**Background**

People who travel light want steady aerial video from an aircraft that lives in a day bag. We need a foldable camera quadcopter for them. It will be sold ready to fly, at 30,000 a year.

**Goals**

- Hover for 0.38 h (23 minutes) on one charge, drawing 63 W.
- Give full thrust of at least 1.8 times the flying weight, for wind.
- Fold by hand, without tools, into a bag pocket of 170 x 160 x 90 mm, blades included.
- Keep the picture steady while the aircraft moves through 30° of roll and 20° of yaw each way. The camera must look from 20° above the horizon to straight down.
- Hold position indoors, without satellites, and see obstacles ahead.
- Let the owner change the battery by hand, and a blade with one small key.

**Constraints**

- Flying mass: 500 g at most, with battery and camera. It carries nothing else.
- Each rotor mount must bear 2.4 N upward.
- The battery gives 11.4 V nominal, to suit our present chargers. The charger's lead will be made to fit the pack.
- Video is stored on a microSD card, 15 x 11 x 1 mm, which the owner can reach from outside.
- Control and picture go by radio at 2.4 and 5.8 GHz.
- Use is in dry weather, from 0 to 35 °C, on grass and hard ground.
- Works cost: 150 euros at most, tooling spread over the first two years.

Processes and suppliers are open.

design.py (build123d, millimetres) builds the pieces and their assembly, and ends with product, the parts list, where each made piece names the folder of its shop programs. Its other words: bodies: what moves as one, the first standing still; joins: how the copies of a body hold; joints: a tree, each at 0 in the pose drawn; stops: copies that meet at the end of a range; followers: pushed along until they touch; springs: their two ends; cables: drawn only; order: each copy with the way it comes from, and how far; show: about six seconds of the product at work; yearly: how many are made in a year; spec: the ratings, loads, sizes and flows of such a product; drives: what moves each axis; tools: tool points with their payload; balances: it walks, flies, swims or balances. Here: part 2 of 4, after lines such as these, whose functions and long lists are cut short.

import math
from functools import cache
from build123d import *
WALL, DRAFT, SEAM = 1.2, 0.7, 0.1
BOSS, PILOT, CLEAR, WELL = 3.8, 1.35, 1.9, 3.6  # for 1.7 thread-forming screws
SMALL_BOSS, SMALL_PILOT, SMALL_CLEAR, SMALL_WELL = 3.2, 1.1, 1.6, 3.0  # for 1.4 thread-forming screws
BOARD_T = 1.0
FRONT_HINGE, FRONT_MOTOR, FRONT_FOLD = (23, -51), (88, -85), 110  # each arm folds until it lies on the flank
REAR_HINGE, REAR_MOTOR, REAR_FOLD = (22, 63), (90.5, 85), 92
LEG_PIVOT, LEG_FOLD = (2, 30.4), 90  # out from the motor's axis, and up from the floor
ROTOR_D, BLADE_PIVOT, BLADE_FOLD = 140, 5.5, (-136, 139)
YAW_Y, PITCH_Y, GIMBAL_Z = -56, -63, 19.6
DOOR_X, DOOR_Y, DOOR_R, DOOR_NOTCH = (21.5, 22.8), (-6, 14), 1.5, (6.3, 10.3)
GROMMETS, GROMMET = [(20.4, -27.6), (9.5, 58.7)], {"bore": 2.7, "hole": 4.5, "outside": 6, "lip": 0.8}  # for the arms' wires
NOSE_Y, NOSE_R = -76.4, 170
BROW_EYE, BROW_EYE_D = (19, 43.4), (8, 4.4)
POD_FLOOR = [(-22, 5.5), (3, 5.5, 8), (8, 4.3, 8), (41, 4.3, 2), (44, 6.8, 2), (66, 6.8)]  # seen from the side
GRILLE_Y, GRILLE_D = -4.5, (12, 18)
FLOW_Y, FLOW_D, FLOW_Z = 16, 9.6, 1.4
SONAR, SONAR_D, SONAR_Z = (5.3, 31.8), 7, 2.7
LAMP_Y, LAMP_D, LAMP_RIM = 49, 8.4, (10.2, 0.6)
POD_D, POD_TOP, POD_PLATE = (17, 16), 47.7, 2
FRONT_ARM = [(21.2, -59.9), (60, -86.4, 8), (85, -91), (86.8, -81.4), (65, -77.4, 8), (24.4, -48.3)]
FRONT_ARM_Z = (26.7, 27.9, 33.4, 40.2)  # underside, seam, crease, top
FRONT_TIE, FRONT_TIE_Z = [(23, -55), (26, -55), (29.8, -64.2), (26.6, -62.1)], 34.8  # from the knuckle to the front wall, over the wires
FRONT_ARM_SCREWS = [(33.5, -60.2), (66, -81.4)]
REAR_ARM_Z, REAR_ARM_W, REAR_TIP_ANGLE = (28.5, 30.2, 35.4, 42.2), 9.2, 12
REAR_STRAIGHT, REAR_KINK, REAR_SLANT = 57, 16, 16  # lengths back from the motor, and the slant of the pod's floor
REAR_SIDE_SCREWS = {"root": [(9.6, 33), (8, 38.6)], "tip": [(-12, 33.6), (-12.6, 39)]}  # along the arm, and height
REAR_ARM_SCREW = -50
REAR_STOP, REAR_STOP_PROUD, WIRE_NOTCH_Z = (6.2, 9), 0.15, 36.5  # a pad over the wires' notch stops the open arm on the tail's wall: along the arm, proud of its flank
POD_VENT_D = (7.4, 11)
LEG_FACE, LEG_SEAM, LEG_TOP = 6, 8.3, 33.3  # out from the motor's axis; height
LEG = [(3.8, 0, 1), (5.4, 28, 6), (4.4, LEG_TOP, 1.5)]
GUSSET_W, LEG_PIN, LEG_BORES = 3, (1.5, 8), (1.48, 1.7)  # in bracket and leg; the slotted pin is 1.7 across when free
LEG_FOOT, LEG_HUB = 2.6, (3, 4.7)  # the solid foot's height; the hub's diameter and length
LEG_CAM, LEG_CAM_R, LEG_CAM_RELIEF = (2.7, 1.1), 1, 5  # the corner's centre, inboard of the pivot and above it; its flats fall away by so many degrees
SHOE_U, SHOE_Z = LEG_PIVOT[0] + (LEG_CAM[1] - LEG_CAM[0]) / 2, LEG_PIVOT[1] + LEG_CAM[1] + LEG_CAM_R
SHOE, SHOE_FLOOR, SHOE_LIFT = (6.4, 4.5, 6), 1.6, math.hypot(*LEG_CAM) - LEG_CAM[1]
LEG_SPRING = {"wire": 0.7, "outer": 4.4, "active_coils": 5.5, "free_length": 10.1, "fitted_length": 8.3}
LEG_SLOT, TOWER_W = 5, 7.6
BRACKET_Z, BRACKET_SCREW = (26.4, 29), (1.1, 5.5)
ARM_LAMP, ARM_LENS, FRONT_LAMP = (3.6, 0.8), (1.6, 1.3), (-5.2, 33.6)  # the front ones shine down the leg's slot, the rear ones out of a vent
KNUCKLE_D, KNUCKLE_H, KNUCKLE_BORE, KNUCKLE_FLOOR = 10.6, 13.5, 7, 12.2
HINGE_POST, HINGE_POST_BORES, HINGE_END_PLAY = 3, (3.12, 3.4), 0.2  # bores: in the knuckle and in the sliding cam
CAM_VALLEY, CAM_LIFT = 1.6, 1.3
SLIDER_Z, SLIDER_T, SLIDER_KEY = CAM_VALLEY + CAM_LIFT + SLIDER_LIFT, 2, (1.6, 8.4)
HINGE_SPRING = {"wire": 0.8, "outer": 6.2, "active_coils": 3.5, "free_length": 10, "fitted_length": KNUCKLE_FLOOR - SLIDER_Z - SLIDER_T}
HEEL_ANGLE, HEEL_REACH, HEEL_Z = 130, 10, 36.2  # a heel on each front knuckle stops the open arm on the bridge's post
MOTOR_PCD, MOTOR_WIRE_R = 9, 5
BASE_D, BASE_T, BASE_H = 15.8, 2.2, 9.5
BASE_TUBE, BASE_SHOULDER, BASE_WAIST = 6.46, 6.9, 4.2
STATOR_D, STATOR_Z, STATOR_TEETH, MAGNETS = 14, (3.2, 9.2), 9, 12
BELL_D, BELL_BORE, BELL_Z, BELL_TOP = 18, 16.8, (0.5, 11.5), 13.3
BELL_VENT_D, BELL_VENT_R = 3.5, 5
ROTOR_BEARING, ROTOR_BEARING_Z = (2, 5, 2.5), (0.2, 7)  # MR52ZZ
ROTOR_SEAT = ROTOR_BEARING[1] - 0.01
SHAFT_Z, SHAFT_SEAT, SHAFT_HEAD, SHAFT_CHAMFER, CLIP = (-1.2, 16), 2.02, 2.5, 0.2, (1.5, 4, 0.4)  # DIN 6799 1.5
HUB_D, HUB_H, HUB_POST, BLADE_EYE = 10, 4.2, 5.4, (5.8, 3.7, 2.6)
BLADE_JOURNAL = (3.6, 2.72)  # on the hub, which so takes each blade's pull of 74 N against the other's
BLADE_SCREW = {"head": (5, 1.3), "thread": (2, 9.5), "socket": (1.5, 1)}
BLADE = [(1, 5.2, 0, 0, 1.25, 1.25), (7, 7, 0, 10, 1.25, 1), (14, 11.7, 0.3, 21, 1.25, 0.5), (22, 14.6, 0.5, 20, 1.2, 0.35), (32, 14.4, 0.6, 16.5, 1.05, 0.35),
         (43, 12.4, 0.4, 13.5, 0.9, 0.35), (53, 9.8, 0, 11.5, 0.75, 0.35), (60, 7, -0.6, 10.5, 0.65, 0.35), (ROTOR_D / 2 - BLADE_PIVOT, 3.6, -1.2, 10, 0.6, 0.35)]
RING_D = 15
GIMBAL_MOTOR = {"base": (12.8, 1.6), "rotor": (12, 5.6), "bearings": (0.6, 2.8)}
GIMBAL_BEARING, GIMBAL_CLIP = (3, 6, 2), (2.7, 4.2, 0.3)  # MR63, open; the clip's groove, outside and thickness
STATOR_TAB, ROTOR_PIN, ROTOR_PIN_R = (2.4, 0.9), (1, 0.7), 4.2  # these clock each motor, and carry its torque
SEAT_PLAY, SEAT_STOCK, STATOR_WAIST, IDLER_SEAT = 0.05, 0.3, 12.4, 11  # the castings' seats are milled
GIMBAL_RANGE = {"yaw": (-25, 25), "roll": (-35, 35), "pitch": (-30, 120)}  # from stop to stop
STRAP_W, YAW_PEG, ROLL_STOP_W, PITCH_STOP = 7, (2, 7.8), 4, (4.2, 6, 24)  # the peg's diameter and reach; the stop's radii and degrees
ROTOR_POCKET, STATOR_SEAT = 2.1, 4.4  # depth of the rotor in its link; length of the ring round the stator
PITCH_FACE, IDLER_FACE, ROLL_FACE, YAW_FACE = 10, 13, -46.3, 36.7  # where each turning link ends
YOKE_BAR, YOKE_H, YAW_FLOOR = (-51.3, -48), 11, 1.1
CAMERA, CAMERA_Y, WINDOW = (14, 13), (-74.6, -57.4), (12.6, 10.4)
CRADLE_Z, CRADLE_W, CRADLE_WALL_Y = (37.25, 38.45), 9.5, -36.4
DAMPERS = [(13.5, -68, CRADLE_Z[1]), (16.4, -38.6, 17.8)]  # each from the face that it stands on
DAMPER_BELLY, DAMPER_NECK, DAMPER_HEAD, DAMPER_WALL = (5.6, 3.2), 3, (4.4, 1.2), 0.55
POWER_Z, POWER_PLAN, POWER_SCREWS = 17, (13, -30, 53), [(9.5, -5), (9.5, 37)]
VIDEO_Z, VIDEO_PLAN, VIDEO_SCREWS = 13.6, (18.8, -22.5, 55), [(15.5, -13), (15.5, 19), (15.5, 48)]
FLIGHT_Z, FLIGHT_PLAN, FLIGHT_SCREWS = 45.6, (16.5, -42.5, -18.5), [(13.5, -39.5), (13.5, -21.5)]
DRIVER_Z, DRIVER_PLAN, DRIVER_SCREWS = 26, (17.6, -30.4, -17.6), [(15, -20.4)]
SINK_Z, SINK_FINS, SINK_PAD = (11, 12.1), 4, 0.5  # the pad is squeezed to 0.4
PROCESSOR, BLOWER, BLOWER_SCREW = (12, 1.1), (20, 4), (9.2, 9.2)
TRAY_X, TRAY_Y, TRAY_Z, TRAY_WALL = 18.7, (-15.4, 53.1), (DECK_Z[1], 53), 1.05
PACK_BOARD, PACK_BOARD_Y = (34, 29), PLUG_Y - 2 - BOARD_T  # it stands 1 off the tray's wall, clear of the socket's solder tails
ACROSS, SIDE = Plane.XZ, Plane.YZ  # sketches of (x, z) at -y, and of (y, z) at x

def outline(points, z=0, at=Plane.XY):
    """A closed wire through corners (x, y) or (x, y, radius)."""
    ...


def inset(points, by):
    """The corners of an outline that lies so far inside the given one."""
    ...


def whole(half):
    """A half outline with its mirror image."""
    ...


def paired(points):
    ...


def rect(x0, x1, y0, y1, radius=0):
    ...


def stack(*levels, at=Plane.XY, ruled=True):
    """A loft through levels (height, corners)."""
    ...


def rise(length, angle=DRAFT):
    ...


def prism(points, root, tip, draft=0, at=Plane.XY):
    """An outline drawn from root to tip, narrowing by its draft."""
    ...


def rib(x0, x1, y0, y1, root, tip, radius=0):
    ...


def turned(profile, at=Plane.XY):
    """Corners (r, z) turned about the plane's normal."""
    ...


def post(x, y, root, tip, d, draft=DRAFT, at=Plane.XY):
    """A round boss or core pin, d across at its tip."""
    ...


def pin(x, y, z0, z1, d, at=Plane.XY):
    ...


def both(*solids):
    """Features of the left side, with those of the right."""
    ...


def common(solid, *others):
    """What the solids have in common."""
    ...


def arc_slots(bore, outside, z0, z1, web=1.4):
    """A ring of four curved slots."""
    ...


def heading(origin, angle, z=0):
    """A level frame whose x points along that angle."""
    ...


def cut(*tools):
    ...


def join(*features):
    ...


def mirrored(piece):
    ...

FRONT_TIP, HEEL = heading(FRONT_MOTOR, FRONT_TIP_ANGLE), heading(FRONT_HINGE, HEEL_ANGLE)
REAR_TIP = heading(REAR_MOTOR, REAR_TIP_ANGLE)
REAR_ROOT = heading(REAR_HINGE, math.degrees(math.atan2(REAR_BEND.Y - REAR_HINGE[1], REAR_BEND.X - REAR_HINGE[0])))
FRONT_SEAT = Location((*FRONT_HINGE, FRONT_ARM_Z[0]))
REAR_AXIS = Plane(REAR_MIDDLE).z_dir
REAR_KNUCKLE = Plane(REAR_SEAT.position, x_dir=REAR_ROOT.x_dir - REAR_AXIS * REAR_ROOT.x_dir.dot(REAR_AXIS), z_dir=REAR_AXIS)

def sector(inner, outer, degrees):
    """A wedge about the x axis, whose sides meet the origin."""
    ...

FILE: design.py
def coil(sizes):
    with BuildPart() as spring:
        with BuildSketch():
            Circle(sizes["outer"] / 2)
            Circle(sizes["outer"] / 2 - sizes["wire"], mode=Mode.SUBTRACT)
        extrude(amount=sizes["fitted_length"])
    return spring.part


@cache
def make_hinge_spring():
    return coil(HINGE_SPRING)


def knuckle_room(key_angle):
    """Bore, keyways and the hole for the cam's post, opening downward."""
    wide, long = SLIDER_KEY[0] / 2 + 0.14, SLIDER_KEY[1] / 2 + 0.14
    return [turned([(0, -1), (KNUCKLE_BORE / 2 + 0.3, -1), (KNUCKLE_BORE / 2 + 0.3, 0), (KNUCKLE_BORE / 2 + 0.03, 0.3), (KNUCKLE_BORE / 2 - 0.09, KNUCKLE_FLOOR), (HINGE_POST_BORES[0] / 2, KNUCKLE_FLOOR), (HINGE_POST_BORES[0] / 2, 15), (0, 15)]),
            Rot(Z=key_angle) * rib(-long, long, -wide, wide, -1, SLIDER_Z + SLIDER_T + CAM_LIFT + 0.2, 0.3)]


# ======== Arms
def arm_solid(plan, heights, wall=0):
    """An arm with its creased flanks, or the channel in it."""
    _, seam, crease, top = heights
    if wall:
        return stack((seam - 3, inset(plan, wall - 0.04)), (crease, inset(plan, wall + 0.07)), (top - wall, inset(plan, wall + 1)))
    return stack((seam, plan), (crease, inset(plan, 0.07)), (top - 0.6, inset(plan, 1)), (top, inset(plan, 1.6)))


def pod_solid(tip, wall=0):
    """A motor pod, or the room in it."""
    low, high = POD_D
    return turned([(0, BRACKET_Z[0] - bool(wall)), (low / 2 - wall, BRACKET_Z[0] - bool(wall)), (high / 2 - wall, POD_TOP - POD_PLATE * wall / WALL), (0, POD_TOP - POD_PLATE * wall / WALL)], tip)


def pod_blend(tip, plan, top):
    radius = POD_D[1] / 2
    return common(turned([(0, top - 1), (radius + 6.5, top - 1), (radius + 6.5, top - 0.02), (radius + 0.1, top + 0.05, 3), (radius - 0.1, top + 5), (0, top + 5)], tip), prism(inset(plan, 1.7), top - 2, top + 6, 1))


MOTOR_SCREWS = [(MOTOR_PCD / 2 * math.cos(math.radians(a)), MOTOR_PCD / 2 * math.sin(math.radians(a))) for a in (0, 120, 240)]


def motor_holes(tip):
    return [pin(x, y, POD_TOP - POD_PLATE - 0.1, POD_TOP + 1, d, tip) for x, y, d in [(0, 0, 4.6), (-MOTOR_WIRE_R, 0, 2.6), *[(*at, 2.2) for at in MOTOR_SCREWS]]]


def cover_well(x, y, top):
    """A sunk screw seat in an arm's top, and what is cut from it."""
    return post(x, y, top - 0.5, top - 2.6, SMALL_WELL + 1.8), [post(x, y, top + 1, top - 1.4, SMALL_WELL), pin(x, y, top - 3, top, SMALL_CLEAR), pin(x, y, top - 4, top - 2.6, SMALL_BOSS + 0.4)]


def front_channel(wall=WALL):
    """The front arm's channel; it opens beside the knuckle, for the wires."""
    (x0, y0), (x1, y1) = FRONT_ARM[0], FRONT_ARM[-1]
    return arm_solid([(x0 - 4.1, y0 + 2.8), *FRONT_ARM[1:-1], (x1 - 4.1, y1 + 2.9)], FRONT_ARM_Z, wall)


def leg_sweep():
    """What the leg's inner face passes over as it folds."""
    pivot_u, pivot_z = LEG_PIVOT
    return prism(rect(pivot_u, 12, 20, pivot_z), -9, 9, at=ACROSS).cut(pin(*LEG_PIVOT, -9, 9, 2 * (LEG_FACE - pivot_u - 0.12), ACROSS))


def leg_notch():
    return FRONT_TIP * prism([(LEG_FACE - 0.16, 25), (12, 25), (12, LEG_TOP + 0.2), (LEG_FACE, LEG_TOP + 0.2)], -8, 8, at=ACROSS).fuse(leg_sweep())


def under_heel():
    return turned([(KNUCKLE_D / 2 + 0.03, FRONT_ARM_Z[1]), (12, FRONT_ARM_Z[1]), (12, HEEL_Z), (KNUCKLE_D / 2 + 0.15, HEEL_Z)], heading(FRONT_HINGE, 0))


def heel():
    """Its flank lies on the x axis of HEEL; the wires pass under it."""
    _, seam, _, top = FRONT_ARM_Z
    return prism(inset([(2.4, 0), (HEEL_REACH, 0, 0.5), (HEEL_REACH, 2.2, 1), (2.4, 4.2)], -rise(HEEL_Z - seam)), seam, top, DRAFT, HEEL)


@cache
def make_left_front_arm():
    under, seam, _, top = FRONT_ARM_Z
    spine = [tuple((u + v) / 2 for u, v in zip(a[:2], b[:2])) for a, b in ((FRONT_ARM[0], FRONT_ARM[5]), (FRONT_ARM[1], FRONT_ARM[4]), (FRONT_ARM[2], FRONT_ARM[3]))]
    wells = [cover_well(x, y, top) for x, y in FRONT_ARM_SCREWS]
    with BuildPart() as arm:
        join(arm_solid(FRONT_ARM, FRONT_ARM_Z), pod_solid(FRONT_TIP), pod_blend(FRONT_TIP, FRONT_ARM, top))
        cut(front_channel(), prism(rect(0, 120, -120, 0), 0, seam))
        # A rib runs under the top wall from knuckle to pod
        join(prism([*[(x, y - 0.5) for x, y in spine], *[(x, y + 0.5) for x, y in spine[::-1]]], top - 1, top - 3.6, 1), prism(FRONT_TIE, top - 1, FRONT_TIE_Z, 1), *[seat for seat, _ in wells])
        cut(pod_solid(FRONT_TIP, WALL))
        join(turned([(0, under), (KNUCKLE_D / 2, under), (KNUCKLE_D / 2, seam), (KNUCKLE_D / 2 - 0.15, top), (0, top)], heading(FRONT_HINGE, 0)),
             common(post(*FRONT_HINGE, top, seam, KNUCKLE_D + 0.02), arm_solid(FRONT_ARM, FRONT_ARM_Z)), heel().cut(under_heel()),
             *[common(post(BRACKET_SCREW[0], v, POD_TOP - 1, BRACKET_Z[1], SMALL_BOSS - 0.2, 0.55, FRONT_TIP), pod_solid(FRONT_TIP, WALL / 2)) for v in (BRACKET_SCREW[1], -BRACKET_SCREW[1])])
        cut(*[FRONT_SEAT * tool for tool in knuckle_room(-FRONT_FOLD / 2)], *motor_holes(FRONT_TIP), leg_notch(), *[tool for _, tools in wells for tool in tools],
            *[pin(BRACKET_SCREW[0], v, BRACKET_Z[1], BRACKET_Z[1] + 4.6, SMALL_PILOT, FRONT_TIP) for v in (BRACKET_SCREW[1], -BRACKET_SCREW[1])])
    return arm.part


def make_right_front_arm():
    return mirrored(make_left_front_arm())


def cover_lip(plan, seam):
    """The low wall by which a cover locates in its arm."""
    return prism(inset(plan, WALL + SEAM), seam - 0.1, seam + 1, 1).cut(prism(inset(plan, WALL + SEAM + 0.85), seam - 1, seam + 2))


@cache
def make_left_front_cover():
    under, seam, _, top = FRONT_ARM_Z
    with BuildPart() as cover:
        join(stack((under, inset(FRONT_ARM, 0.6)), (under + 0.5, inset(FRONT_ARM, 0.1)), (seam, FRONT_ARM)), cover_lip(FRONT_ARM, seam).cut(pin(*FRONT_HINGE, seam, 40, 22), pin(*FRONT_MOTOR, seam, 40, 25)))
        join(*[post(x, y, seam, top - 2.6, SMALL_BOSS) for x, y in FRONT_ARM_SCREWS])
        cut(pin(*FRONT_HINGE, 20, 40, KNUCKLE_D + 0.2), pin(*FRONT_MOTOR, 20, 40, POD_D[0] + 0.2), prism(rect(-10.6, 0, -GUSSET_W / 2 - 0.3, GUSSET_W / 2 + 0.3), 20, 40, at=FRONT_TIP),
            *[pin(x, y, top - 7, top, SMALL_PILOT) for x, y in FRONT_ARM_SCREWS])
    return cover.part


def make_right_front_cover():
    return mirrored(make_left_front_cover())


def rear_plan(past=0):
    """The rear arm's outline, from inside its knuckle to inside its pod."""
    half, turn = REAR_ARM_W / 2, math.radians(REAR_ROOT.x_dir.get_angle(REAR_TIP.x_dir))
    side = lambda v, radius: [tuple(REAR_ROOT.from_local_coords((1 - past, v, 0)))[:2], (*tuple(REAR_TIP.from_local_coords((-REAR_STRAIGHT - v * math.tan(turn / 2), v, 0)))[:2], radius), tuple(REAR_TIP.from_local_coords((-2, v, 0)))[:2]]
    return [*side(-half, 6), *side(half, 6 + REAR_ARM_W)[::-1]]


def under_rear_arm(z):
    """All below a height, which rises under the rear pod."""
    return prism([(-90, 0), (20, 0), (20, z + rise(20 + REAR_KINK, REAR_SLANT)), (-REAR_KINK, z), (-90, z)], -30, 30, at=Plane(REAR_TIP.location * Rot(X=90)))


def inside_knuckle():
    """All on the knuckle's side of the rear arm's end."""
    return prism(rect(-20, KNUCKLE_D / 2 + 0.3, -15, 15), -12, 22, at=REAR_KNUCKLE)


def side_screws():
    """A frame on the head of each screw in the rear arm's front wall."""
    _, _, crease, top = REAR_ARM_Z
    return {end: [Plane(frame.from_local_coords((u, -REAR_ARM_W / 2 + 0.2 + max(z - crease, 0) * 0.2, z)), x_dir=frame.x_dir, z_dir=-frame.y_dir) for u, z in REAR_SIDE_SCREWS[end]] for end, frame in (("root", REAR_ROOT), ("tip", REAR_TIP))}


def countersink(at):
    return turned([(0, 1), (1.7, 1), (1.3, 0), (0.92, -0.38), (0.72, -1.15), (0, -1.15)], at)


def wire_notch():
    return prism(rect(3, 9.2, 2, 7), 25, WIRE_NOTCH_Z, DRAFT, REAR_ROOT)


def rear_stop():
    """It stands upright on the sloping flank, and lies on the end of the tail's slot."""
    flank, top = REAR_ARM_W / 2, REAR_ARM_Z[3]
    return prism(rect(*REAR_STOP, flank - WALL, flank + REAR_STOP_PROUD), WIRE_NOTCH_Z, top - 1, 0.55, REAR_ROOT)


@cache
def make_left_rear_arm():
    _, seam, _, top = REAR_ARM_Z
    seat, tools = cover_well(*tuple(REAR_TIP.from_local_coords((REAR_ARM_SCREW, -0.8, 0)))[:2], top)
    with BuildPart() as arm:
        join(arm_solid(rear_plan(), REAR_ARM_Z), pod_solid(REAR_TIP), pod_blend(REAR_TIP, rear_plan(), top))
        cut(arm_solid(rear_plan(3), REAR_ARM_Z, WALL), under_rear_arm(seam))
        join(prism(rect(-REAR_STRAIGHT + 2, -REAR_KINK, -0.5, 0.5), top - 1, top - 3.6, 1, REAR_TIP), seat, rear_stop())
        cut(pod_solid(REAR_TIP, WALL), inside_knuckle(), wire_notch())
        cut(*motor_holes(REAR_TIP), *tools, *[countersink(at) for frames in side_screws().values() for at in frames])
    return arm.part


def make_right_rear_arm():
    return mirrored(make_left_rear_arm())


REAR_LAMP = Location((0, sum(POD_VENT_D) / 4, REAR_ARM_Z[1] + rise(REAR_KINK, REAR_SLANT)), (0, -REAR_SLANT, 0))  # on the pod's floor, over its rearmost vent


@cache
def make_left_rear_cover():
    under, seam, _, top = REAR_ARM_Z
    plan = rear_plan()
    with BuildPart() as cover:
        join(stack((under, inset(plan, 1.2)), (seam - 0.3, inset(plan, 0.05)), (seam, plan), (seam + 6, inset(plan, -0.02))), pod_solid(REAR_TIP))
        add(under_rear_arm(seam), mode=Mode.INTERSECT)
        cut(under_rear_arm(under))
        # Lip and screw posts
        join(common(cover_lip(plan, seam), prism(rect(-REAR_STRAIGHT + 1, -REAR_KINK - 1, -9, 9), 20, 40, at=REAR_TIP)), post(REAR_ARM_SCREW, -0.8, seam, top - 2.6, SMALL_BOSS, at=REAR_TIP))
        block = common(prism(rect(-14.6, -10, -5, 0.6), seam, top - WALL - 0.2, DRAFT, REAR_TIP), arm_solid(plan, REAR_ARM_Z, WALL + 0.05))
        join(block.cut(under_rear_arm(seam - 0.5)))
        cut(inside_knuckle(), *[REAR_TIP * slot for slot in arc_slots(*POD_VENT_D, 28, 40)], pin(REAR_ARM_SCREW, -0.8, top - 7, top, SMALL_PILOT, REAR_TIP),
            *[pin(0, 0, 0, -6, SMALL_PILOT, at) for at in side_screws()["tip"]])
    return cover.part


def make_right_rear_cover():
    return mirrored(make_left_rear_cover())


TONGUE = [(1, 1.3, 29), (13, 0, 32.3)]  # the rear knuckle's tongue at root and tip: along the arm, its rear face, its underside


def rear_knuckle_blank():
    """The rear knuckle as moulded, about its own axis."""
    taper = stack(*[(u, rect(-6, v, z, REAR_ARM_Z[3])) for u, v, z in TONGUE], at=Plane(REAR_ROOT.location * SIDE.location))
    tongue = common(arm_solid(rear_plan(3), REAR_ARM_Z, WALL + 0.05), taper)
    radius, middle = KNUCKLE_D / 2, KNUCKLE_H / 2
    key = REAR_KNUCKLE.x_dir.get_signed_angle(Vector(1, 0, 0), REAR_AXIS) + REAR_FOLD / 2
    with BuildPart() as knuckle:
        add(turned([(0, 0), (radius, 0, 0.3), (radius, middle - 2.3), (radius + 0.25, middle - 1.9), (radius + 0.25, middle + 1.9), (radius, middle + 2.3), (radius, KNUCKLE_H, 0.3), (0, KNUCKLE_H)]))
        join(REAR_KNUCKLE.location.inverse() * tongue)
        cut(*knuckle_room(key))
    return knuckle.part


@cache
def make_left_rear_knuckle():
    with BuildPart() as knuckle:
        add(rear_knuckle_blank())
        cut(*[REAR_KNUCKLE.location.inverse() * pin(0, 0, 0, -7, SMALL_PILOT, at) for at in side_screws()["root"]])
    return knuckle.part


def make_right_rear_knuckle():
    return mirrored(make_left_rear_knuckle())


# ======== Legs, about the motor's axis with x pointing outward
def leg_slot():
    """Wider than the gusset, so that the antenna's lead lies free beside it at every angle."""
    return prism(rect(-12, 12, -LEG_SLOT / 2, LEG_SLOT / 2), BRACKET_Z[0] - 1, FRONT_LAMP[1] - WALL, 0.55)


def shoe_pocket():
    reach = SHOE[0] / 2 + 0.22
    return prism(rect(SHOE_U - reach, SHOE_U + reach, -LEG_SLOT / 2, LEG_SLOT / 2), BRACKET_Z[0] - 1, SHOE_Z + SHOE_FLOOR + LEG_SPRING["fitted_length"], 0.55)


@cache
def make_leg_bracket():
    (under, top), (screw_u, screw_v), (lamp_u, lamp_z) = BRACKET_Z, BRACKET_SCREW, FRONT_LAMP
    seam, radius, reach = FRONT_ARM_Z[1], POD_D[0] / 2, SHOE[0] / 2 + 1.3
    with BuildPart() as bracket:
        add(turned([(0, under), (radius - 0.05, under, 0.6), (radius - 0.03, seam), (radius - WALL - 0.17, seam), (radius - WALL - 0.2, top), (0, top)]))
        # The tower holds the detent's spring, and a shelf on it the lamp
        add(rib(SHOE_U - reach, SHOE_U + reach, -TOWER_W / 2, TOWER_W / 2, top, SHOE_Z + SHOE_FLOOR + LEG_SPRING["fitted_length"] + WALL, 1))
        add(prism([(lamp_u - 1.8, -1.9, 1.7), (SHOE_U, -1.9), (SHOE_U, 1.9), (lamp_u - 1.8, 1.9, 1.7)], lamp_z - WALL, lamp_z))
        cut(prism(rect(LEG_FACE - 0.2, 12, -9, 9), 20, 40), leg_sweep(), leg_slot(), shoe_pocket(), pin(lamp_u, 0, lamp_z - 2, lamp_z, ARM_LENS[0] + 0.2))
        cut(pin(*LEG_PIVOT, -5, 5, LEG_BORES[0], ACROSS), *[tool for v in (screw_v, -screw_v) for tool in (pin(screw_u, v, 20, top - WALL, SMALL_WELL), pin(screw_u, v, 20, 30, SMALL_CLEAR))])
    return bracket.part


@cache
def make_leg_shoe():
    """Its two horns guide it in the tower, and keep the spring between them."""
    (long, wide, high), gap = SHOE, LEG_SPRING["outer"] / 2 + 0.1
    with BuildPart() as shoe:
        add(prism(whole([(long / 2, 0, 0.3), (long / 2, high, 0.3), (gap, high), (gap, SHOE_FLOOR)]), -wide / 2, wide / 2, at=ACROSS))
    return shoe.part


@cache
def make_leg_spring():
    return coil(LEG_SPRING)


ANTENNA, ANTENNA_SLOT = (4.4, 22, 0.6), (GUSSET_W / 2 + 0.05, LEG_SLOT / 2, 25.6, 29)


def gusset_outline():
    """Its head is the detent's cam."""
    (u, z), (back, up) = LEG_PIVOT, LEG_CAM
    corner = LEG_CAM_R / math.sin(math.radians(45 - LEG_CAM_RELIEF)) / math.sqrt(2)
    nose_u, nose_z, root = u - back - corner, z + up + corner, LEG_FACE + 0.3
    return [(root, 18), (root, nose_z - rise(root - nose_u, LEG_CAM_RELIEF)), (nose_u, nose_z, LEG_CAM_R), (nose_u + rise(4, LEG_CAM_RELIEF), nose_z - 4, 1)]


def leg_back():
    """The outer half of the leg: its foot and its lid."""
    plan = whole(LEG)
    back = stack((LEG_SEAM, plan), (LEG_SEAM + 0.7, inset(plan, 0.05)), (LEG_SEAM + 2, inset(plan, 0.9)), at=SIDE)
    return back.cut(prism([(LEG_SEAM + 1.1, -1), (LEG_SEAM + 1.95, 28, 10), (LEG_SEAM + 0.9, LEG_TOP + 0.5), (14, LEG_TOP + 0.5), (14, -1)], -9, 9, at=ACROSS))


def antenna_room():
    """Above the foot."""
    (tip, _, _), (wide, high, _) = LEG[:2]
    return whole([(tip + (wide - tip) * (LEG_FOOT - WALL) / high, LEG_FOOT - WALL, 1), *LEG[1:]])


@cache
def make_leg():
    plan, (hub, long) = whole(LEG), LEG_HUB
    with BuildPart() as leg:
        add(stack((LEG_FACE, inset(plan, 0.45)), (LEG_FACE + 0.5, inset(plan, 0.05)), (LEG_SEAM, plan), at=SIDE))
        add(leg_back().cut(prism(rect(-9, 9, LEG_FOOT - SEAM, 40), LEG_FACE, 14, at=SIDE)))
        join(common(prism(gusset_outline(), -2, 2, at=ACROSS), prism(rect(-GUSSET_W / 2, GUSSET_W / 2, 0, 40), LEG_FACE + 1, -3, DRAFT, SIDE)), pin(*LEG_PIVOT, -long / 2, long / 2, hub, ACROSS))
        cut(prism(inset(antenna_room(), WALL), LEG_SEAM + 0.1, LEG_FACE + WALL, 1, SIDE), pin(*LEG_PIVOT, -3, 3, LEG_BORES[1], ACROSS), prism(rect(*ANTENNA_SLOT, 0.4), 5, 8, at=SIDE))
    return leg.part


@cache
def make_leg_lid():
    with BuildPart() as lid:
        add(leg_back().cut(prism(rect(-9, 9, -1, LEG_FOOT), LEG_FACE, 14, at=SIDE)))
        add(prism(inset(antenna_room(), WALL + SEAM), LEG_SEAM, LEG_SEAM - 0.4, 1, SIDE))
    return lid.part


# ======== Rotor motor and propeller, from the top of the pod
def base_profile():
    """The motor base's half section."""
    seat, width = ROTOR_SEAT, ROTOR_BEARING[2]
    low, high = ROTOR_BEARING_Z
    return [(seat / 2 + 0.2, 0), (BASE_D / 2 - 0.3, 0), (BASE_D / 2, 0.3), (BASE_D / 2, BASE_T), (BASE_SHOULDER / 2, BASE_T), (BASE_SHOULDER / 2, STATOR_Z[0]), (BASE_TUBE / 2, STATOR_Z[0]), (BASE_TUBE / 2, BASE_H - 0.2), (BASE_TUBE / 2 - 0.2, BASE_H),
            (seat / 2 + 0.2, BASE_H), (seat / 2, BASE_H - 0.2), (seat / 2, high), (BASE_WAIST / 2, high), (BASE_WAIST / 2, low + width), (seat / 2, low + width), (seat / 2, 0.2)]


@cache
def make_motor_base():
    with BuildPart() as base:
        revolve(Face(outline(base_profile(), at=Plane.XZ)), Axis.Z)
        cut(*[pin(x, y, -1, BASE_T + 0.5, 2) for x, y in MOTOR_SCREWS], pin(-MOTOR_WIRE_R, 0, -1, BASE_T + 0.5, 2.5))
    return base.part

CAP_ROOF, CAP_RIM = 10.3, 11.9
BELL_VENTS = [(BELL_VENT_R * math.cos(math.radians(a)), BELL_VENT_R * math.sin(math.radians(a))) for a in (60, 120, 240, 300)]


def cap_profile():
    """The bell cap's half section; its nose bears on the upper bearing's inner ring, and the magnets' sleeve is pressed on its spigot up to the rim."""
    bore, spigot = ROTOR_BEARING[0] / 2, BELL_BORE / 2 + 0.01
    return [(bore, BASE_H), (1.45, BASE_H), (1.45, BASE_H + 0.3), (2, CAP_ROOF), (spigot - 0.2, CAP_ROOF), (spigot, CAP_ROOF + 0.2), (spigot, BELL_Z[1]), (BELL_D / 2, BELL_Z[1]),
            (BELL_D / 2, CAP_RIM), (BELL_D / 2 - 1.4, BELL_TOP), (bore + 0.1, BELL_TOP), (bore, BELL_TOP - 0.1)]


@cache
def make_bell_cap():
    with BuildPart() as cap:
        revolve(Face(outline(cap_profile(), at=Plane.XZ)), Axis.Z)
        with PolarLocations(BLADE_PIVOT, 2):
            Cylinder(BLADE_SCREW["thread"][0] / 2, 40, mode=Mode.SUBTRACT)
        with Locations(*BELL_VENTS):
            Cylinder(BELL_VENT_D / 2, 40, mode=Mode.SUBTRACT)
    return cap.part


CLIP_Z = ROTOR_BEARING_Z[0] - CLIP[2] - 0.02
SHAFT_GROOVE = (ROTOR_BEARING_Z[0] - 0.5, ROTOR_BEARING_Z[0])


@cache
def make_motor_shaft():
    """Pressed into the bell up to its head, which so places the clip's groove."""
    with BuildPart() as shaft:
        join(pin(0, 0, SHAFT_Z[0], BASE_H, ROTOR_BEARING[0]), pin(0, 0, BASE_H, BELL_TOP, SHAFT_SEAT), pin(0, 0, BELL_TOP, SHAFT_Z[1], SHAFT_HEAD))
        ends = shaft.edges().filter_by(GeomType.CIRCLE).sort_by(Axis.Z)
        chamfer([ends[0], ends[-1]], SHAFT_CHAMFER)
        cut(turned(rect(CLIP[0] / 2, ROTOR_BEARING[0], *SHAFT_GROOVE)))
    return shaft.part


def wound_teeth(count, bore, outside, z0, z1, coil):
    """A laminated star with a coil on each tooth."""
    root, tip = bore / 2 + 0.55, outside / 2 - 0.5
    shoes = turned(rect(tip, outside / 2, z0, z1)).cut(*[Rot(Z=360 / count * (k + 0.5)) * prism(rect(0, outside, -0.45, 0.45), z0, z1) for k in range(count)])
    wide = root * math.tan(math.pi / count) * 0.8
    winding = stack((root - 0.1, rect(-wide, wide, z0 - coil * 0.6, z1 + coil * 0.6, 0.5)), (tip + 0.05, rect(-wide * 1.3, wide * 1.3, z0 - coil, z1 + coil, 0.6)), at=SIDE)
    return [turned(rect(bore / 2, root, z0, z1)), shoes, *[Rot(Z=360 / count * k) * winding for k in range(count)]]


def magnet_ring(bore, outside, z0, z1):
    return turned(rect(bore / 2, outside / 2 + 0.05, z0, z1)).cut(*[Rot(Z=360 / MAGNETS * k) * prism(rect(-outside, outside, -0.25, 0.25), z0, z1) for k in range(MAGNETS // 2)])


@cache
def make_stator():
    with BuildPart() as stator:
        join(*wound_teeth(STATOR_TEETH, BASE_TUBE + 0.04, STATOR_D, *STATOR_Z, 0.7))
    return stator.part


@cache
def make_magnet_ring():
    with BuildPart() as ring:
        join(turned(rect(BELL_BORE / 2, BELL_D / 2, *BELL_Z)), magnet_ring(STATOR_D + 0.4, BELL_BORE, STATOR_Z[0] - 0.3, STATOR_Z[1] + 0.3))
    return ring.part


@cache
def make_bearing_ring(sizes, outer):
    """The outer ring of a ball bearing with its shields, or the inner one."""
    bore, outside, width = sizes
    race = bore / 2 + 0.45
    with BuildPart() as ring:
        add(turned([(race + 0.03, 0.15), (outside / 2 - 0.4, 0.15), (outside / 2 - 0.4, 0), (outside / 2, 0), (outside / 2, width), (outside / 2 - 0.4, width), (outside / 2 - 0.4, width - 0.15), (race + 0.03, width - 0.15)] if outer else rect(bore / 2, race, 0, width)))
    return ring.part


@cache
def make_clip(groove, outside, thick):
    with BuildPart() as clip:
        add(turned(rect(groove / 2, outside / 2, 0, thick)))
        cut(prism(rect(0, outside, -0.4 * groove, 0.4 * groove), 0, thick))
    return clip.part


def hub_casting():
    """The blades swing on its two journals; the screws only clamp it to the bell and keep the blades on."""
    journal, high = BLADE_JOURNAL
    with BuildPart() as hub:
        join(turned([(0, 0), (HUB_D / 2, 0), (HUB_D / 2 - 0.1, HUB_H - 0.2, 0.8), (0, HUB_H - 0.2)]))
        join(*[boss for x in (BLADE_PIVOT, -BLADE_PIVOT) for boss in (post(x, 0, 0, HUB_H, HUB_POST, 1), post(x, 0, HUB_H, HUB_H + high, journal - 2 * rise(high, 1), 1))])
        # Cored from below, over the bell's vents
        cut(*[prism([(-2.4, way * 2.2, 0.5), (2.4, way * 2.2, 0.5), (1.6, way * 3.7, 0.5), (-1.6, way * 3.7, 0.5)], 0, HUB_H - 1.4, 1) for way in (1, -1)])
        cut(pin(0, 0, 0, HUB_H - 1.2, SHAFT_HEAD + 0.1))
    return hub.part


HUB_HOLE = BLADE_SCREW["thread"][0] + 0.1


@cache
def make_propeller_hub():
    with BuildPart() as hub:
        add(hub_casting())
        with PolarLocations(BLADE_PIVOT, 2):
            Cylinder(HUB_HOLE / 2, 20, mode=Mode.SUBTRACT)
    return hub.part


def on_chord(out, lead, angle, across, up):
    """A point of a blade's section: across from its middle, and up from its chord."""
    return Vector(out, lead + across, across * math.tan(math.radians(angle)) + up)


@cache
def make_blade_ccw():
    """Turns anticlockwise seen from above; its middle plane is z = 0."""
    eye, bore, thick = BLADE_EYE
    sections = []
    for out, width, lead, angle, above, below in BLADE:
        land = max(0.28, below * 0.7)
        upper = [on_chord(out, lead, angle, width * part, up) for part, up in ((0.5, land), (0.12, above), (-0.5, land))]
        lower = [on_chord(out, lead, angle, width * part, -down) for part, down in ((-0.5, land), (0.12, below), (0.5, land))]
        sections.append(Wire([Edge.make_spline(upper), Edge.make_line(upper[-1], lower[0]), Edge.make_spline(lower), Edge.make_line(lower[-1], upper[0])]))
    with BuildPart() as blade:
        join(Solid.make_loft(sections), pin(0, 0, -thick / 2, thick / 2, eye))
        cut(pin(0, 0, -2, 2, bore))
    return blade.part


def make_blade_cw():
    with BuildPart() as blade:
        add(make_blade_ccw().mirror(Plane.XZ))
    return blade.part


def blade_screw_profile(shank):
    """From the tip up; the wide head seats on z = 0."""
    (head, high), (_, long) = BLADE_SCREW["head"], BLADE_SCREW["thread"]
    return [(0, -long), (shank / 2 - 0.2, -long), (shank / 2, 0.2 - long), (shank / 2, 0), (head / 2, 0), (head / 2, high - 0.6), (head / 2 - 0.8, high), (0, high)]


@cache
def make_blade_screw():
    across, deep = BLADE_SCREW["socket"]
    with BuildPart() as screw:
        add(turned(blade_screw_profile(BLADE_SCREW["thread"][0])))
        with BuildSketch(Plane.XY.offset(BLADE_SCREW["head"][1])):
            RegularPolygon(across / 2, 6, major_radius=False, rotation=30)
        extrude(amount=-deep, mode=Mode.SUBTRACT)
    return screw.part


# ======== Gimbal. Each motor's frame stands on the back of its stator and points to its rotor
MOTOR_GAP = GIMBAL_MOTOR["rotor"][1] - ROTOR_POCKET  # from a stator's back to the link that its rotor turns
PITCH_MOTOR = Plane((PITCH_FACE + MOTOR_GAP, PITCH_Y, GIMBAL_Z), x_dir=(0, 1, 0), z_dir=(-1, 0, 0))
ROLL_MOTOR = Plane((0, ROLL_FACE + MOTOR_GAP, GIMBAL_Z), x_dir=(0, 0, 1), z_dir=(0, -1, 0))
YAW_MOTOR = Plane((0, YAW_Y, YAW_FACE + MOTOR_GAP), x_dir=(0, 1, 0), z_dir=(0, 0, -1))
IDLER = Plane((-IDLER_FACE, PITCH_Y, GIMBAL_Z), x_dir=(0, 1, 0), z_dir=(1, 0, 0))
RING_Z = (MOTOR_GAP - 0.3 - STATOR_SEAT, MOTOR_GAP - 0.3)
HARNESS_WAY, HARNESS_BUSH = 3, {"bore": 2, "flange": (4.2, 0.4)}


def ring_solid(at, z0, z1):
    """A round housing whose ends are coned a little, for draft."""
    return turned([(0, z0 - 0.3), (RING_D / 2, z0, 0.3), (RING_D / 2, z1 - 0.05, 0.3), (0, z1 + 0.2)], at)


def stator_seat(at, stock=None):
    """As moulded or milled, or as cast with that stock."""
    base, thick = GIMBAL_MOTOR["base"]
    radius, waist, taper = (base + SEAT_PLAY) / 2, STATOR_WAIST / 2 - (stock or 0), 0.12 * (stock != 0)
    mouth = [(waist + taper, -3)] if stock else [(radius + taper, -3), (radius, thick), (waist + taper / 3, thick)]
    return turned([(0, -3), *mouth, (waist, MOTOR_GAP + 0.1), (0, MOTOR_GAP + 0.1)], at)


def rotor_seat(at, stock=None):
    """As moulded or milled, or as cast with that stock."""
    rotor, end = GIMBAL_MOTOR["rotor"]
    radius, floor, taper = (rotor + SEAT_PLAY) / 2 - (stock or 0), end - (stock or 0), 0.08 * (stock != 0)
    return turned([(0, MOTOR_GAP - 0.5), (radius + taper, MOTOR_GAP - 0.5), (radius, floor), (HARNESS_WAY / 2 + 0.04, floor), (HARNESS_WAY / 2 + 0.02, end + 3.2), (0, end + 3.2)], at)


def rotor_pin_hole(at):
    (d, long), end = ROTOR_PIN, GIMBAL_MOTOR["rotor"][1]
    radius = (d + SEAT_PLAY) / 2
    return turned([(0, end - 1), (radius, end - 1), (radius, end + long + 0.2), (0, end + long + 0.4)], Plane(at.location * Pos(X=ROTOR_PIN_R)))


def tab_notch(at):
    """Takes the stator's tab; the harness leaves over it, under the cap."""
    wide, high = STATOR_TAB
    return prism(inset(rect(5, 9, -wide / 2, wide / 2), -SEAT_PLAY - rise(3 + high, 2)), -3, high + SEAT_PLAY, 2, at)


@cache
def make_gimbal_stator():
    (base, thick), (low, high), seat, width = GIMBAL_MOTOR["base"], GIMBAL_MOTOR["bearings"], GIMBAL_BEARING[1] - 0.01, GIMBAL_BEARING[2]
    with BuildPart() as stator:
        add(turned([(seat / 2, 0), (base / 2, 0), (base / 2, thick), (3.4, thick), (3.4, high + width), (seat / 2, high + width), (seat / 2, high), (seat / 2 - 0.3, high), (seat / 2 - 0.3, low + width), (seat / 2, low + width)]))
        join(*wound_teeth(STATOR_TEETH, 6.4, 10, 2.4, 4, 0.4), prism(rect(6, RING_D / 2 - 0.2, -STATOR_TAB[0] / 2, STATOR_TAB[0] / 2), 0, STATOR_TAB[1]))
    return stator.part


@cache
def make_gimbal_rotor():
    """The bearings lie between the shoulder and the clip on its hollow shaft."""
    (outside, end), (bore, _, width), (low, high), (groove, _, thick) = GIMBAL_MOTOR["rotor"], GIMBAL_BEARING, GIMBAL_MOTOR["bearings"], GIMBAL_CLIP
    shaft, way = bore / 2 + 0.002, HARNESS_BUSH["bore"] / 2
    with BuildPart() as rotor:
        add(turned([(way, 0, 0.1), (shaft, 0, 0.1), (shaft, high + width), (1.9, high + width), (1.9, end - 0.6), (outside / 2 - 0.35, end - 0.6), (outside / 2 - 0.35, 1.9), (outside / 2, 1.9), (outside / 2, end), (way, end)]))
        join(magnet_ring(10.3, outside - 0.7, 2.1, 4.3), pin(ROTOR_PIN_R, 0, end, end + ROTOR_PIN[1], ROTOR_PIN[0]))
        cut(turned(rect(groove / 2, bore, low - thick - 0.02, low)))
    return rotor.part


@cache
def make_motor_cap():
    spigot = GIMBAL_MOTOR["base"][0] / 2 + 0.03
    with BuildPart() as cap:
        add(turned([(0, RING_Z[0] - 1.1), (RING_D / 2, RING_Z[0] - 1, 0.7), (RING_D / 2, RING_Z[0] - 0.05), (spigot, RING_Z[0] - 0.05), (spigot - 0.03, 0), (spigot - 0.95, 0), (spigot - 1, RING_Z[0] - 0.05), (0, RING_Z[0] - 0.05)]))
        cut(prism(rect(4, 9, -1.3, 1.3), RING_Z[0] - 0.05, 1))
    return cap.part


IDLER_STUB = IDLER_FACE - PITCH_FACE + GIMBAL_BEARING[2]


def idler_key(play=0):
    """Keeps the idler's cap from turning; it lies within the yoke's arm."""
    return prism(inset(rect(5, IDLER_SEAT / 2 + 0.9, -1, 1), -play), -0.05 - 10 * play, 1.2 + play, 2, IDLER)


@cache
def make_idler_cap():
    """A finger on it reaches into the camera's barrel, where it meets the two stops of the pitch."""
    stub, spigot, (inner, outer, degrees) = GIMBAL_BEARING[0] / 2 - 0.02, (IDLER_SEAT - SEAT_PLAY) / 2, PITCH_STOP
    with BuildPart() as cap:
        add(turned([(0, -1.35), (RING_D / 2, -1.25, 0.7), (RING_D / 2, -0.05), (spigot, -0.05), (spigot - 0.03, 2), (inner + 0.15, 2), (inner + 0.1, 0), (1.95, 0), (1.9, IDLER_STUB - GIMBAL_BEARING[2]),
                    (stub, IDLER_STUB - GIMBAL_BEARING[2]), (stub, IDLER_STUB - 0.3), (stub - 0.3, IDLER_STUB), (0, IDLER_STUB)]))
        finger = common(turned(rect(inner + 0.2, spigot - 0.05, 1, IDLER_STUB - 0.6)), prism(sector(1, 12, degrees), 1, IDLER_STUB))
        join(finger, IDLER.location.inverse() * idler_key())
    return cap.part


def camera_section(wide, high, radius):
    return rect(-wide / 2, wide / 2, GIMBAL_Z - high / 2, GIMBAL_Z + high / 2, radius)


def camera_room(more=0):
    return stack((-CAMERA_Y[1] - 1, camera_section(CAMERA[0] - 2.3 + more, CAMERA[1] - 2.3 + more, 1)), (-CAMERA_Y[0] - 1.6, camera_section(CAMERA[0] - 3.4 + more, CAMERA[1] - 3.8 + more, 1)), at=ACROSS)


def idler_seat():
    """The idler bearing's seat in the camera case, and the coring round it, whose two ribs are the stops of the pitch."""
    face, radius, width = IDLER_FACE - PITCH_FACE, GIMBAL_BEARING[1] / 2 + 0.02, GIMBAL_BEARING[2]
    (inner, outer, finger), (up, down) = PITCH_STOP, GIMBAL_RANGE["pitch"]
    ribs = [Rot(Z=-angle - way * (finger + 14) / 2) * prism(sector(1, 12, 14), 0, 9) for angle, way in ((up, -1), (down, 1))]
    return [turned([(0, 0), (radius, 0), (radius, face + width), (2.3, face + width), (2.3, face + 2.4), (0, face + 2.4)], IDLER), *[IDLER * arc for arc in turned(rect(inner, outer, 0, face + 1.8)).cut(*ribs).solids()]]


@cache
def make_camera_case():
    (wide, high), (front, rear) = CAMERA, CAMERA_Y
    with BuildPart() as case:
        add(stack((-rear, camera_section(wide - 0.15, high - 0.15, 2)), (-PITCH_Y, camera_section(wide + 1.6, RING_D - 0.3, 2)), (-front - 6, camera_section(wide - 0.15, high - 0.15, 2.2)),
                  (-front - 0.4, camera_section(WINDOW[0] + 1.2, WINDOW[1] + 1.4, 2.6)), (-front, camera_section(WINDOW[0] + 0.6, WINDOW[1] + 0.8, 2.4)), at=ACROSS))
        barrel = turned([(0, wide / 2 - 1.6), (high / 2 - 0.6, wide / 2 - 1.6), (RING_D / 2 - 0.2, wide / 2 - 0.8, 0.5), (RING_D / 2 - 0.2, PITCH_FACE), (0, PITCH_FACE)], Plane((0, PITCH_Y, GIMBAL_Z), x_dir=(0, 0, 1), z_dir=(1, 0, 0)))
        join(*both(barrel))
        cut(camera_room(), prism(camera_section(wide - 0.05, high + 2, 0), -rear, -rear - 3, at=ACROSS), prism(camera_section(WINDOW[0] - 0.7, WINDOW[1] - 0.5, 2), -front - 0.6, -front + 1, at=ACROSS), pin(0, GIMBAL_Z, -front - 2, -front, 7.4, ACROSS))
        cut(rotor_seat(PITCH_MOTOR), rotor_pin_hole(PITCH_MOTOR), *idler_seat())
    return case.part


@cache
def make_camera_back():
    (wide, high), rear = CAMERA, CAMERA_Y[1]
    with BuildPart() as back:
        add(stack((-rear, camera_section(wide - 0.2, high - 0.2, 2)), (-rear - 0.5, camera_section(wide - 0.3, high - 0.3, 2)), (-rear - 1, camera_section(wide - 1.4, high - 1.4, 1.6)), at=ACROSS))
        add(prism(camera_section(wide - 2.5, high - 2.6, 1), -rear, -rear + 0.6, 2, ACROSS))
    return back.part


@cache
def make_camera_window():
    with BuildPart() as window:
        add(prism(camera_section(WINDOW[0] - 0.8, WINDOW[1] - 0.6, 1.95), -CAMERA_Y[0] - 0.6, -CAMERA_Y[0], at=ACROSS))
    return window.part


@cache
def make_camera_module():
    """Lens, holder and image board."""
    face = -CAMERA_Y[0] - 1.6
    with BuildPart() as module:
        join(turned([(0, face + 0.7), (1.6, face + 0.4), (2.6, face + 0.8), (3.6, face + 0.8), (3.6, face), (4.3, face), (4.3, face - 7), (0, face - 7)], Plane(ACROSS.location * Pos(Y=GIMBAL_Z))),
             prism(camera_section(9, 9, 0.5), face - 7, face - 12, at=ACROSS), prism(camera_section(10.8, 9.8, 1), face - 12, face - 12.8, at=ACROSS), prism(camera_section(3, 3, 0), face - 12.8, face - 13.7, at=ACROSS))
    return module.part


def idler_ring_seat(stock=0):
    return post(0, 0, -1, 3.2, IDLER_SEAT - 2 * stock, 1.5 * bool(stock), IDLER)


def roll_yoke_casting():
    front, rear = YOKE_BAR
    left, right = (PITCH_FACE + 0.4, PITCH_MOTOR.origin.X - RING_Z[0] - 0.1), (-PITCH_FACE - 0.4, -IDLER_FACE + 0.1)
    plan = [(left[0], PITCH_Y + 4), (left[1], PITCH_Y + 4), (left[1], rear - 3, 3), (left[1] - 2.4, rear, 2), (right[1] + 1.6, rear, 2), (right[1], rear - 2, 3), (right[1], PITCH_Y + 4), (right[0], PITCH_Y + 4), (right[0], front, 2), (left[0], front, 2)]
    with BuildPart() as yoke:
        add(stack((GIMBAL_Z - YOKE_H / 2, inset(plan, 0.55)), (GIMBAL_Z - YOKE_H / 2 + 0.4, inset(plan, 0.2)), (GIMBAL_Z, plan), (GIMBAL_Z + YOKE_H / 2 - 0.4, inset(plan, 0.2)), (GIMBAL_Z + YOKE_H / 2, inset(plan, 0.55))))
        join(ring_solid(PITCH_MOTOR, *RING_Z), ring_solid(IDLER, 0, IDLER_FACE - PITCH_FACE - 0.3), ring_solid(ROLL_MOTOR, MOTOR_GAP + 0.05, MOTOR_GAP + 3.4))
        cut(stator_seat(PITCH_MOTOR, SEAT_STOCK), tab_notch(PITCH_MOTOR), idler_ring_seat(SEAT_STOCK), idler_key(0.1), rotor_seat(ROLL_MOTOR, SEAT_STOCK))
    return yoke.part


@cache
def make_roll_yoke():
    with BuildPart() as yoke:
        add(roll_yoke_casting())
        cut(stator_seat(PITCH_MOTOR, 0), idler_ring_seat(), rotor_seat(ROLL_MOTOR, 0), rotor_pin_hole(ROLL_MOTOR))
    return yoke.part


def pry_notch():
    """Under the roll motor's cap."""
    return prism(rect(-9, -5, -1.1, 1.1), -3, RING_Z[0] + 0.9, 2, ROLL_MOTOR)


def yaw_link_casting():
    """A rib under its strap meets the yoke's bar at either end of the roll."""
    tilt = math.radians(GIMBAL_RANGE["roll"][1])
    stop_z = GIMBAL_Z + (YOKE_H / 2 + ROLL_STOP_W / 2 * math.sin(tilt)) / math.cos(tilt)
    front, rear = ROLL_MOTOR.origin.Y - RING_Z[1] + 0.1, ROLL_MOTOR.origin.Y - RING_Z[0] - 0.1
    floor = YAW_FACE - ROTOR_POCKET - YAW_FLOOR
    strap = [(front, GIMBAL_Z + 5.8), (rear, GIMBAL_Z + 5.8), (rear - 0.6, YAW_FACE - 0.3, 4), (YAW_Y + 5.5, YAW_FACE - 0.3), (YAW_Y + 5.5, floor + 0.2), (front, floor + 0.2, 1.2)]
    with BuildPart() as link:
        add(stack((-STRAP_W / 2, inset(strap, 0.15)), (0, strap), (STRAP_W / 2, inset(strap, 0.15)), at=SIDE))
        stop = [(front + 1, stop_z), (front + 1, floor + 0.6), (front - 1, floor + 0.6), (YOKE_BAR[0] + 1, stop_z + 1.4, 0.5), (YOKE_BAR[0] + 1, stop_z)]
        join(stack((-ROLL_STOP_W / 2, stop), (0, inset(stop, -0.07)), (ROLL_STOP_W / 2, stop), at=SIDE))
        join(ring_solid(ROLL_MOTOR, *RING_Z), ring_solid(YAW_MOTOR, MOTOR_GAP + 0.05, YAW_MOTOR.origin.Z - floor))
        cut(stator_seat(ROLL_MOTOR, SEAT_STOCK), tab_notch(ROLL_MOTOR), pry_notch(), rotor_seat(YAW_MOTOR, SEAT_STOCK))
    return link.part


@cache
def make_yaw_link():
    with BuildPart() as link:
        add(yaw_link_casting())
        cut(stator_seat(ROLL_MOTOR, 0), rotor_seat(YAW_MOTOR, 0), rotor_pin_hole(YAW_MOTOR))
    return link.part


@cache
def make_gimbal_cradle():
    (under, top), (front_x, front_y, _), (rear_x, rear_y, rear_z), wall = CRADLE_Z, *DAMPERS, CRADLE_WALL_Y
    plan = whole([(0, NOSE_Y + 3.2, 60), (front_x + 3, front_y - 3.2, 2.8), (front_x + 3, front_y + 3, 2.8), (CRADLE_W, -61, 3), (CRADLE_W, wall + 0.7)])
    with BuildPart() as cradle:
        extrude(Face(outline(plan, under)), top - under, dir=(0, 0, 1))
        join(post(0, YAW_Y, top, YAW_MOTOR.origin.Z, RING_D), prism([(-10, NOSE_Y + 4.7), (0, NOSE_Y + 3.6, 60), (10, NOSE_Y + 4.7), (10, NOSE_Y + 5.9), (0, NOSE_Y + 4.8, 60), (-10, NOSE_Y + 5.9)], top, top + 2, 1),
             rib(-0.6, 0.6, NOSE_Y + 3.3, NOSE_Y + 4.4, under, top + 2))
        # The back wall comes down to the two rear dampers
        join(stack((rear_z - WALL, rect(-CRADLE_W, CRADLE_W, wall - 0.9, wall + 0.9)), (under, rect(-CRADLE_W, CRADLE_W, wall - 1.2, wall + 0.7))),
             prism([(wall + 0.7, top), (wall + 0.68, top + 0.8), (YAW_Y + 4, top + 0.8), (YAW_Y, top)], -CRADLE_W, CRADLE_W, at=SIDE),
             *both(stack((rear_z - WALL, rect(CRADLE_W, 13, wall - 2, wall + 0.9)), (under, rect(CRADLE_W, CRADLE_W + 1.2, wall - 1.7, wall + 0.7))),
                   prism([(10.5, wall + 0.9), (10.5, wall - 2), (rear_x - 2, rear_y - 3.1, 2), (rear_x + 3.1, rear_y - 3.1, 2.8), (rear_x + 3.1, wall + 0.9, 1)], rear_z - WALL, rear_z)))
        # Two pegs meet the link's strap at either end of the yaw
        peg = Vector((STRAP_W + YAW_PEG[0]) / 2, YAW_PEG[1]).rotate(Axis.Z, GIMBAL_RANGE["yaw"][0])
        join(*both(pin(peg.X, YAW_Y + peg.Y, under, YAW_FACE - 2.2, YAW_PEG[0])))
        cut(stator_seat(YAW_MOTOR), tab_notch(YAW_MOTOR), *both(*[pin(x, y, z - WALL, z, DAMPER_NECK) for x, y, z in DAMPERS]))
    return cradle.part


def damper_hollow():
    (belly, high), bore, end = DAMPER_BELLY, DAMPER_NECK / 2 - DAMPER_WALL, WALL + DAMPER_HEAD[1]
    lower = [(0, -end), (bore, -end), (bore, DAMPER_WALL), (DAMPER_HEAD[0] / 2 - 0.4, DAMPER_WALL)]
    return turned([*lower, (belly / 2 - DAMPER_WALL, high / 2, 1.4), *[(r, high - z) for r, z in lower[::-1]]])


@cache
def make_damper():
    """Hollow, so that the gimbal swings at about 50 Hz, a third of the rotors' rate in hover."""
    (belly, high), (head, thick), neck = DAMPER_BELLY, DAMPER_HEAD, DAMPER_NECK / 2
    lower = [(0, -WALL - thick), (head / 2 - 0.9, -WALL - thick), (head / 2, -WALL - 0.3), (head / 2, -WALL), (neck, -WALL), (neck, 0), (head / 2, 0)]
    with BuildPart() as damper:
        add(turned([*lower, (belly / 2 + 0.1, high / 2, 2), *[(r, high - z) for r, z in lower[::-1]]]))
        cut(damper_hollow())
    return damper.part


def make_harness_bush(long):
    bore, (flange, thick) = HARNESS_BUSH.values()
    with BuildPart() as bush:
        add(turned([(bore / 2, -long), (HARNESS_WAY / 2, -long), (HARNESS_WAY / 2, 0), (flange / 2, 0), (flange / 2, thick), (bore / 2, thick, 0.3)]))
    return bush.part


@cache
def make_grommet():
    bore, hole, outside, lip = GROMMET.values()
    lower = [(bore / 2, -lip, 0.3), (outside / 2, -lip, 0.5), (outside / 2, 0), (hole / 2, 0)]
    with BuildPart() as grommet:
        add(turned([*lower, *[(r, WALL - z, *radius) for r, z, *radius in lower[::-1]]]))
    return grommet.part


# ======== Boards, cooling and sensors
def board_plan(half, front, rear):
    return rect(-half, half, front, rear, 1.5)


POWER_OUTLINE = board_plan(*POWER_PLAN)
CARD_TONGUE = (20.2, DOOR_Y[0] + 2, DOOR_Y[1] + 0.5)  # carries the card's socket out to the door
CARD_SOCKET, CARD_SOCKET_AT = (15, 14, 1.8), (12, 4.5)  # it passes under the curtain, and leaves the card's edge free inside the door
VIDEO_OUTLINE = [*board_plan(*VIDEO_PLAN)[:2], *[(x, y, 0.5) for x, y in ((VIDEO_PLAN[0], CARD_TONGUE[1]), CARD_TONGUE[:2], CARD_TONGUE[::2], (VIDEO_PLAN[0], CARD_TONGUE[2]))], *board_plan(*VIDEO_PLAN)[2:]]
FLIGHT_OUTLINE, DRIVER_OUTLINE = board_plan(*FLIGHT_PLAN), board_plan(*DRIVER_PLAN)
PACK_OUTLINE = board_plan(PACK_BOARD[0] / 2, 0, PACK_BOARD[1])
BOARD_HOLE = 2
PACK_BOARD_AT = Plane((0, PACK_BOARD_Y, TRAY_Z[0] + TRAY_WALL), x_dir=(-1, 0, 0), z_dir=(0, 1, 0))


def bare_board(plan, screws=()):
    with BuildPart() as board:
        extrude(Face(outline(plan)), BOARD_T, dir=(0, 0, 1))
        for x, y in paired(screws):
            with Locations((x, y)):
                Hole(BOARD_HOLE / 2)
    return board.part


def make_power_board():
    return bare_board(POWER_OUTLINE, POWER_SCREWS)


def make_video_board():
    return bare_board(VIDEO_OUTLINE, VIDEO_SCREWS)


def make_flight_board():
    return bare_board(FLIGHT_OUTLINE, FLIGHT_SCREWS)


def make_gimbal_board():
    return bare_board(DRIVER_OUTLINE, DRIVER_SCREWS)


def make_battery_board():
    return bare_board(PACK_OUTLINE)


BLOWER_SCREWS = [(BLOWER_SCREW[0], GRILLE_Y + BLOWER_SCREW[1]), (-BLOWER_SCREW[0], GRILLE_Y - BLOWER_SCREW[1])]


def heat_sink_casting():
    """Plate on the processor, with fins round the blower and in front of the vents."""
    (low, high), tip = SINK_Z, SINK_Z[0] - SINK_FINS + 0.2
    with BuildPart() as sink:
        add(prism(whole([(13.5, -18, 1), (13.5, 22, 1), (6.5, 22, 1), (6.5, 9.5, 1.5)]), high, low, 2))
        for x, y in paired(VIDEO_SCREWS[:2]):
            join(prism(rect(*sorted((x * 0.76, x * 1.17)), y - 2.6, y + 2.6, 1), high - 0.1, VIDEO_Z, 2))
            cut(pin(x, y, low - 1, high - 0.1, 4.6), post(x, y, low, VIDEO_Z + 0.1, CLEAR + 0.1, 2))
        fins = [rect(x - 0.75, x + 0.75, -17.7, -15.1, 0.4) for x in (0, 3.2, -3.2)] + [rect(x - 0.75, x + 0.75, 8.6 if abs(x) > 9 else 10, 21, 0.4) for x in (7.8, -7.8, 11, -11)]
        join(*[prism(fin, low + 0.1, tip, 2.5) for fin in fins], *[prism(rect(x - 0.75, x + 0.75, -9.5, 1, 0.4), low + 0.1, tip, 2.5) for x in (12, -12)])
        join(*[post(x, y, high - 0.1, VIDEO_Z - 0.2, 3.4, 3) for x, y in BLOWER_SCREWS])
    return sink.part


@cache
def make_heat_sink():
    with BuildPart() as sink:
        add(heat_sink_casting())
        cut(*[pin(x, y, 5, 15, 1.6) for x, y in BLOWER_SCREWS])
    return sink.part


@cache
def make_blower():
    """Draws through the round grille, and blows out to the sides and forward."""
    (size, high), (ear_x, ear_y) = BLOWER, BLOWER_SCREW
    with BuildPart() as blower:
        join(turned([(0, 0), (size / 2, 0), (size / 2, -high), (7.5, -high), (7.5, 0.4 - high), (size / 2 - 0.6, 0.4 - high), (size / 2 - 0.6, -0.5), (4, -0.5), (4, 0.6 - high), (0, 0.6 - high)]),
             *[Rot(Z=a) * prism([(9.7, -2), (math.hypot(ear_x, ear_y) + 1.8, -2, 1.8), (math.hypot(ear_x, ear_y) + 1.8, 2, 1.8), (9.7, 2)], -1, 0) for a in (45, 225)])
        cut(*[Rot(Z=a) * prism(rect(-4.5, 4.5, -12, -8), 0.4 - high, -0.5) for a in (0, 90, 270)], *[pin(way * ear_x, way * ear_y, -2, 1, 1.8) for way in (1, -1)])
        join(*[Rot(Z=a) * prism([(3.8, -0.2), (8.6, 1.6), (8.6, 2), (3.8, 0.2)], 0.7 - high, -0.8) for a in range(0, 360, 30)])
    return blower.part


def make_processor():
    size, thick = PROCESSOR
    with BuildPart() as chip:
        Box(size, size, thick, align=(Align.CENTER, Align.CENTER, Align.MAX))
    return chip.part


def make_thermal_pad():
    with BuildPart() as pad:
        Box(PROCESSOR[0], PROCESSOR[0], SINK_PAD, align=(Align.CENTER, Align.CENTER, Align.MIN))
    return pad.part


def make_card_socket():
    """Stands on the video board, and takes the card from the left."""
    long, wide, high = CARD_SOCKET
    with BuildPart() as socket:
        add(prism(rect(-long / 2, long / 2, -wide / 2, wide / 2), 0, high))
        cut(prism(rect(0.8 - long / 2, long / 2 + 1, -5.6, 5.6), 0.4, 1.5))
    return socket.part


def make_flow_camera():
    low = FLOW_Z + 0.8 - VIDEO_Z
    with BuildPart() as camera:
        join(prism(rect(-4, 4, -4, 4, 0.5), 0, -5), turned([(0, -5), (3.5, -5), (3.5, low), (2.2, low), (1.6, low + 0.6), (0, low + 0.3)]))
    return camera.part


@cache
def make_range_sensor():
    low, radius = SONAR_Z + 0.4 - VIDEO_Z, SONAR_D / 2
    with BuildPart() as sensor:
        add(turned([(0, 0), (radius, 0), (radius, low), (radius - 0.6, low), (radius - 0.9, low + 1.2), (1.6, low + 1.2), (1.2, low + 0.5), (0, low + 0.4)]))
    return sensor.part


def make_landing_lamp():
    low = POD_FLOOR[-1][1] + 0.5 - VIDEO_Z
    with BuildPart() as lamp:
        add(turned([(0, 0), (2.5, 0), (LAMP_D / 2 - 0.15, low + 1.5), (LAMP_D / 2 - 0.15, low), (0, low + 0.3)]))
    return lamp.part


@cache
def make_brow_camera():
    radius = BROW_EYE_D[1] / 2
    with BuildPart() as camera:
        add(turned([(0, 0), (1.2, 0.2), (radius - 0.1, -0.1), (radius - 0.1, 0.6), (radius + 0.3, 0.6), (radius + 0.3, 4.6), (0, 4.6)]))
    return camera.part
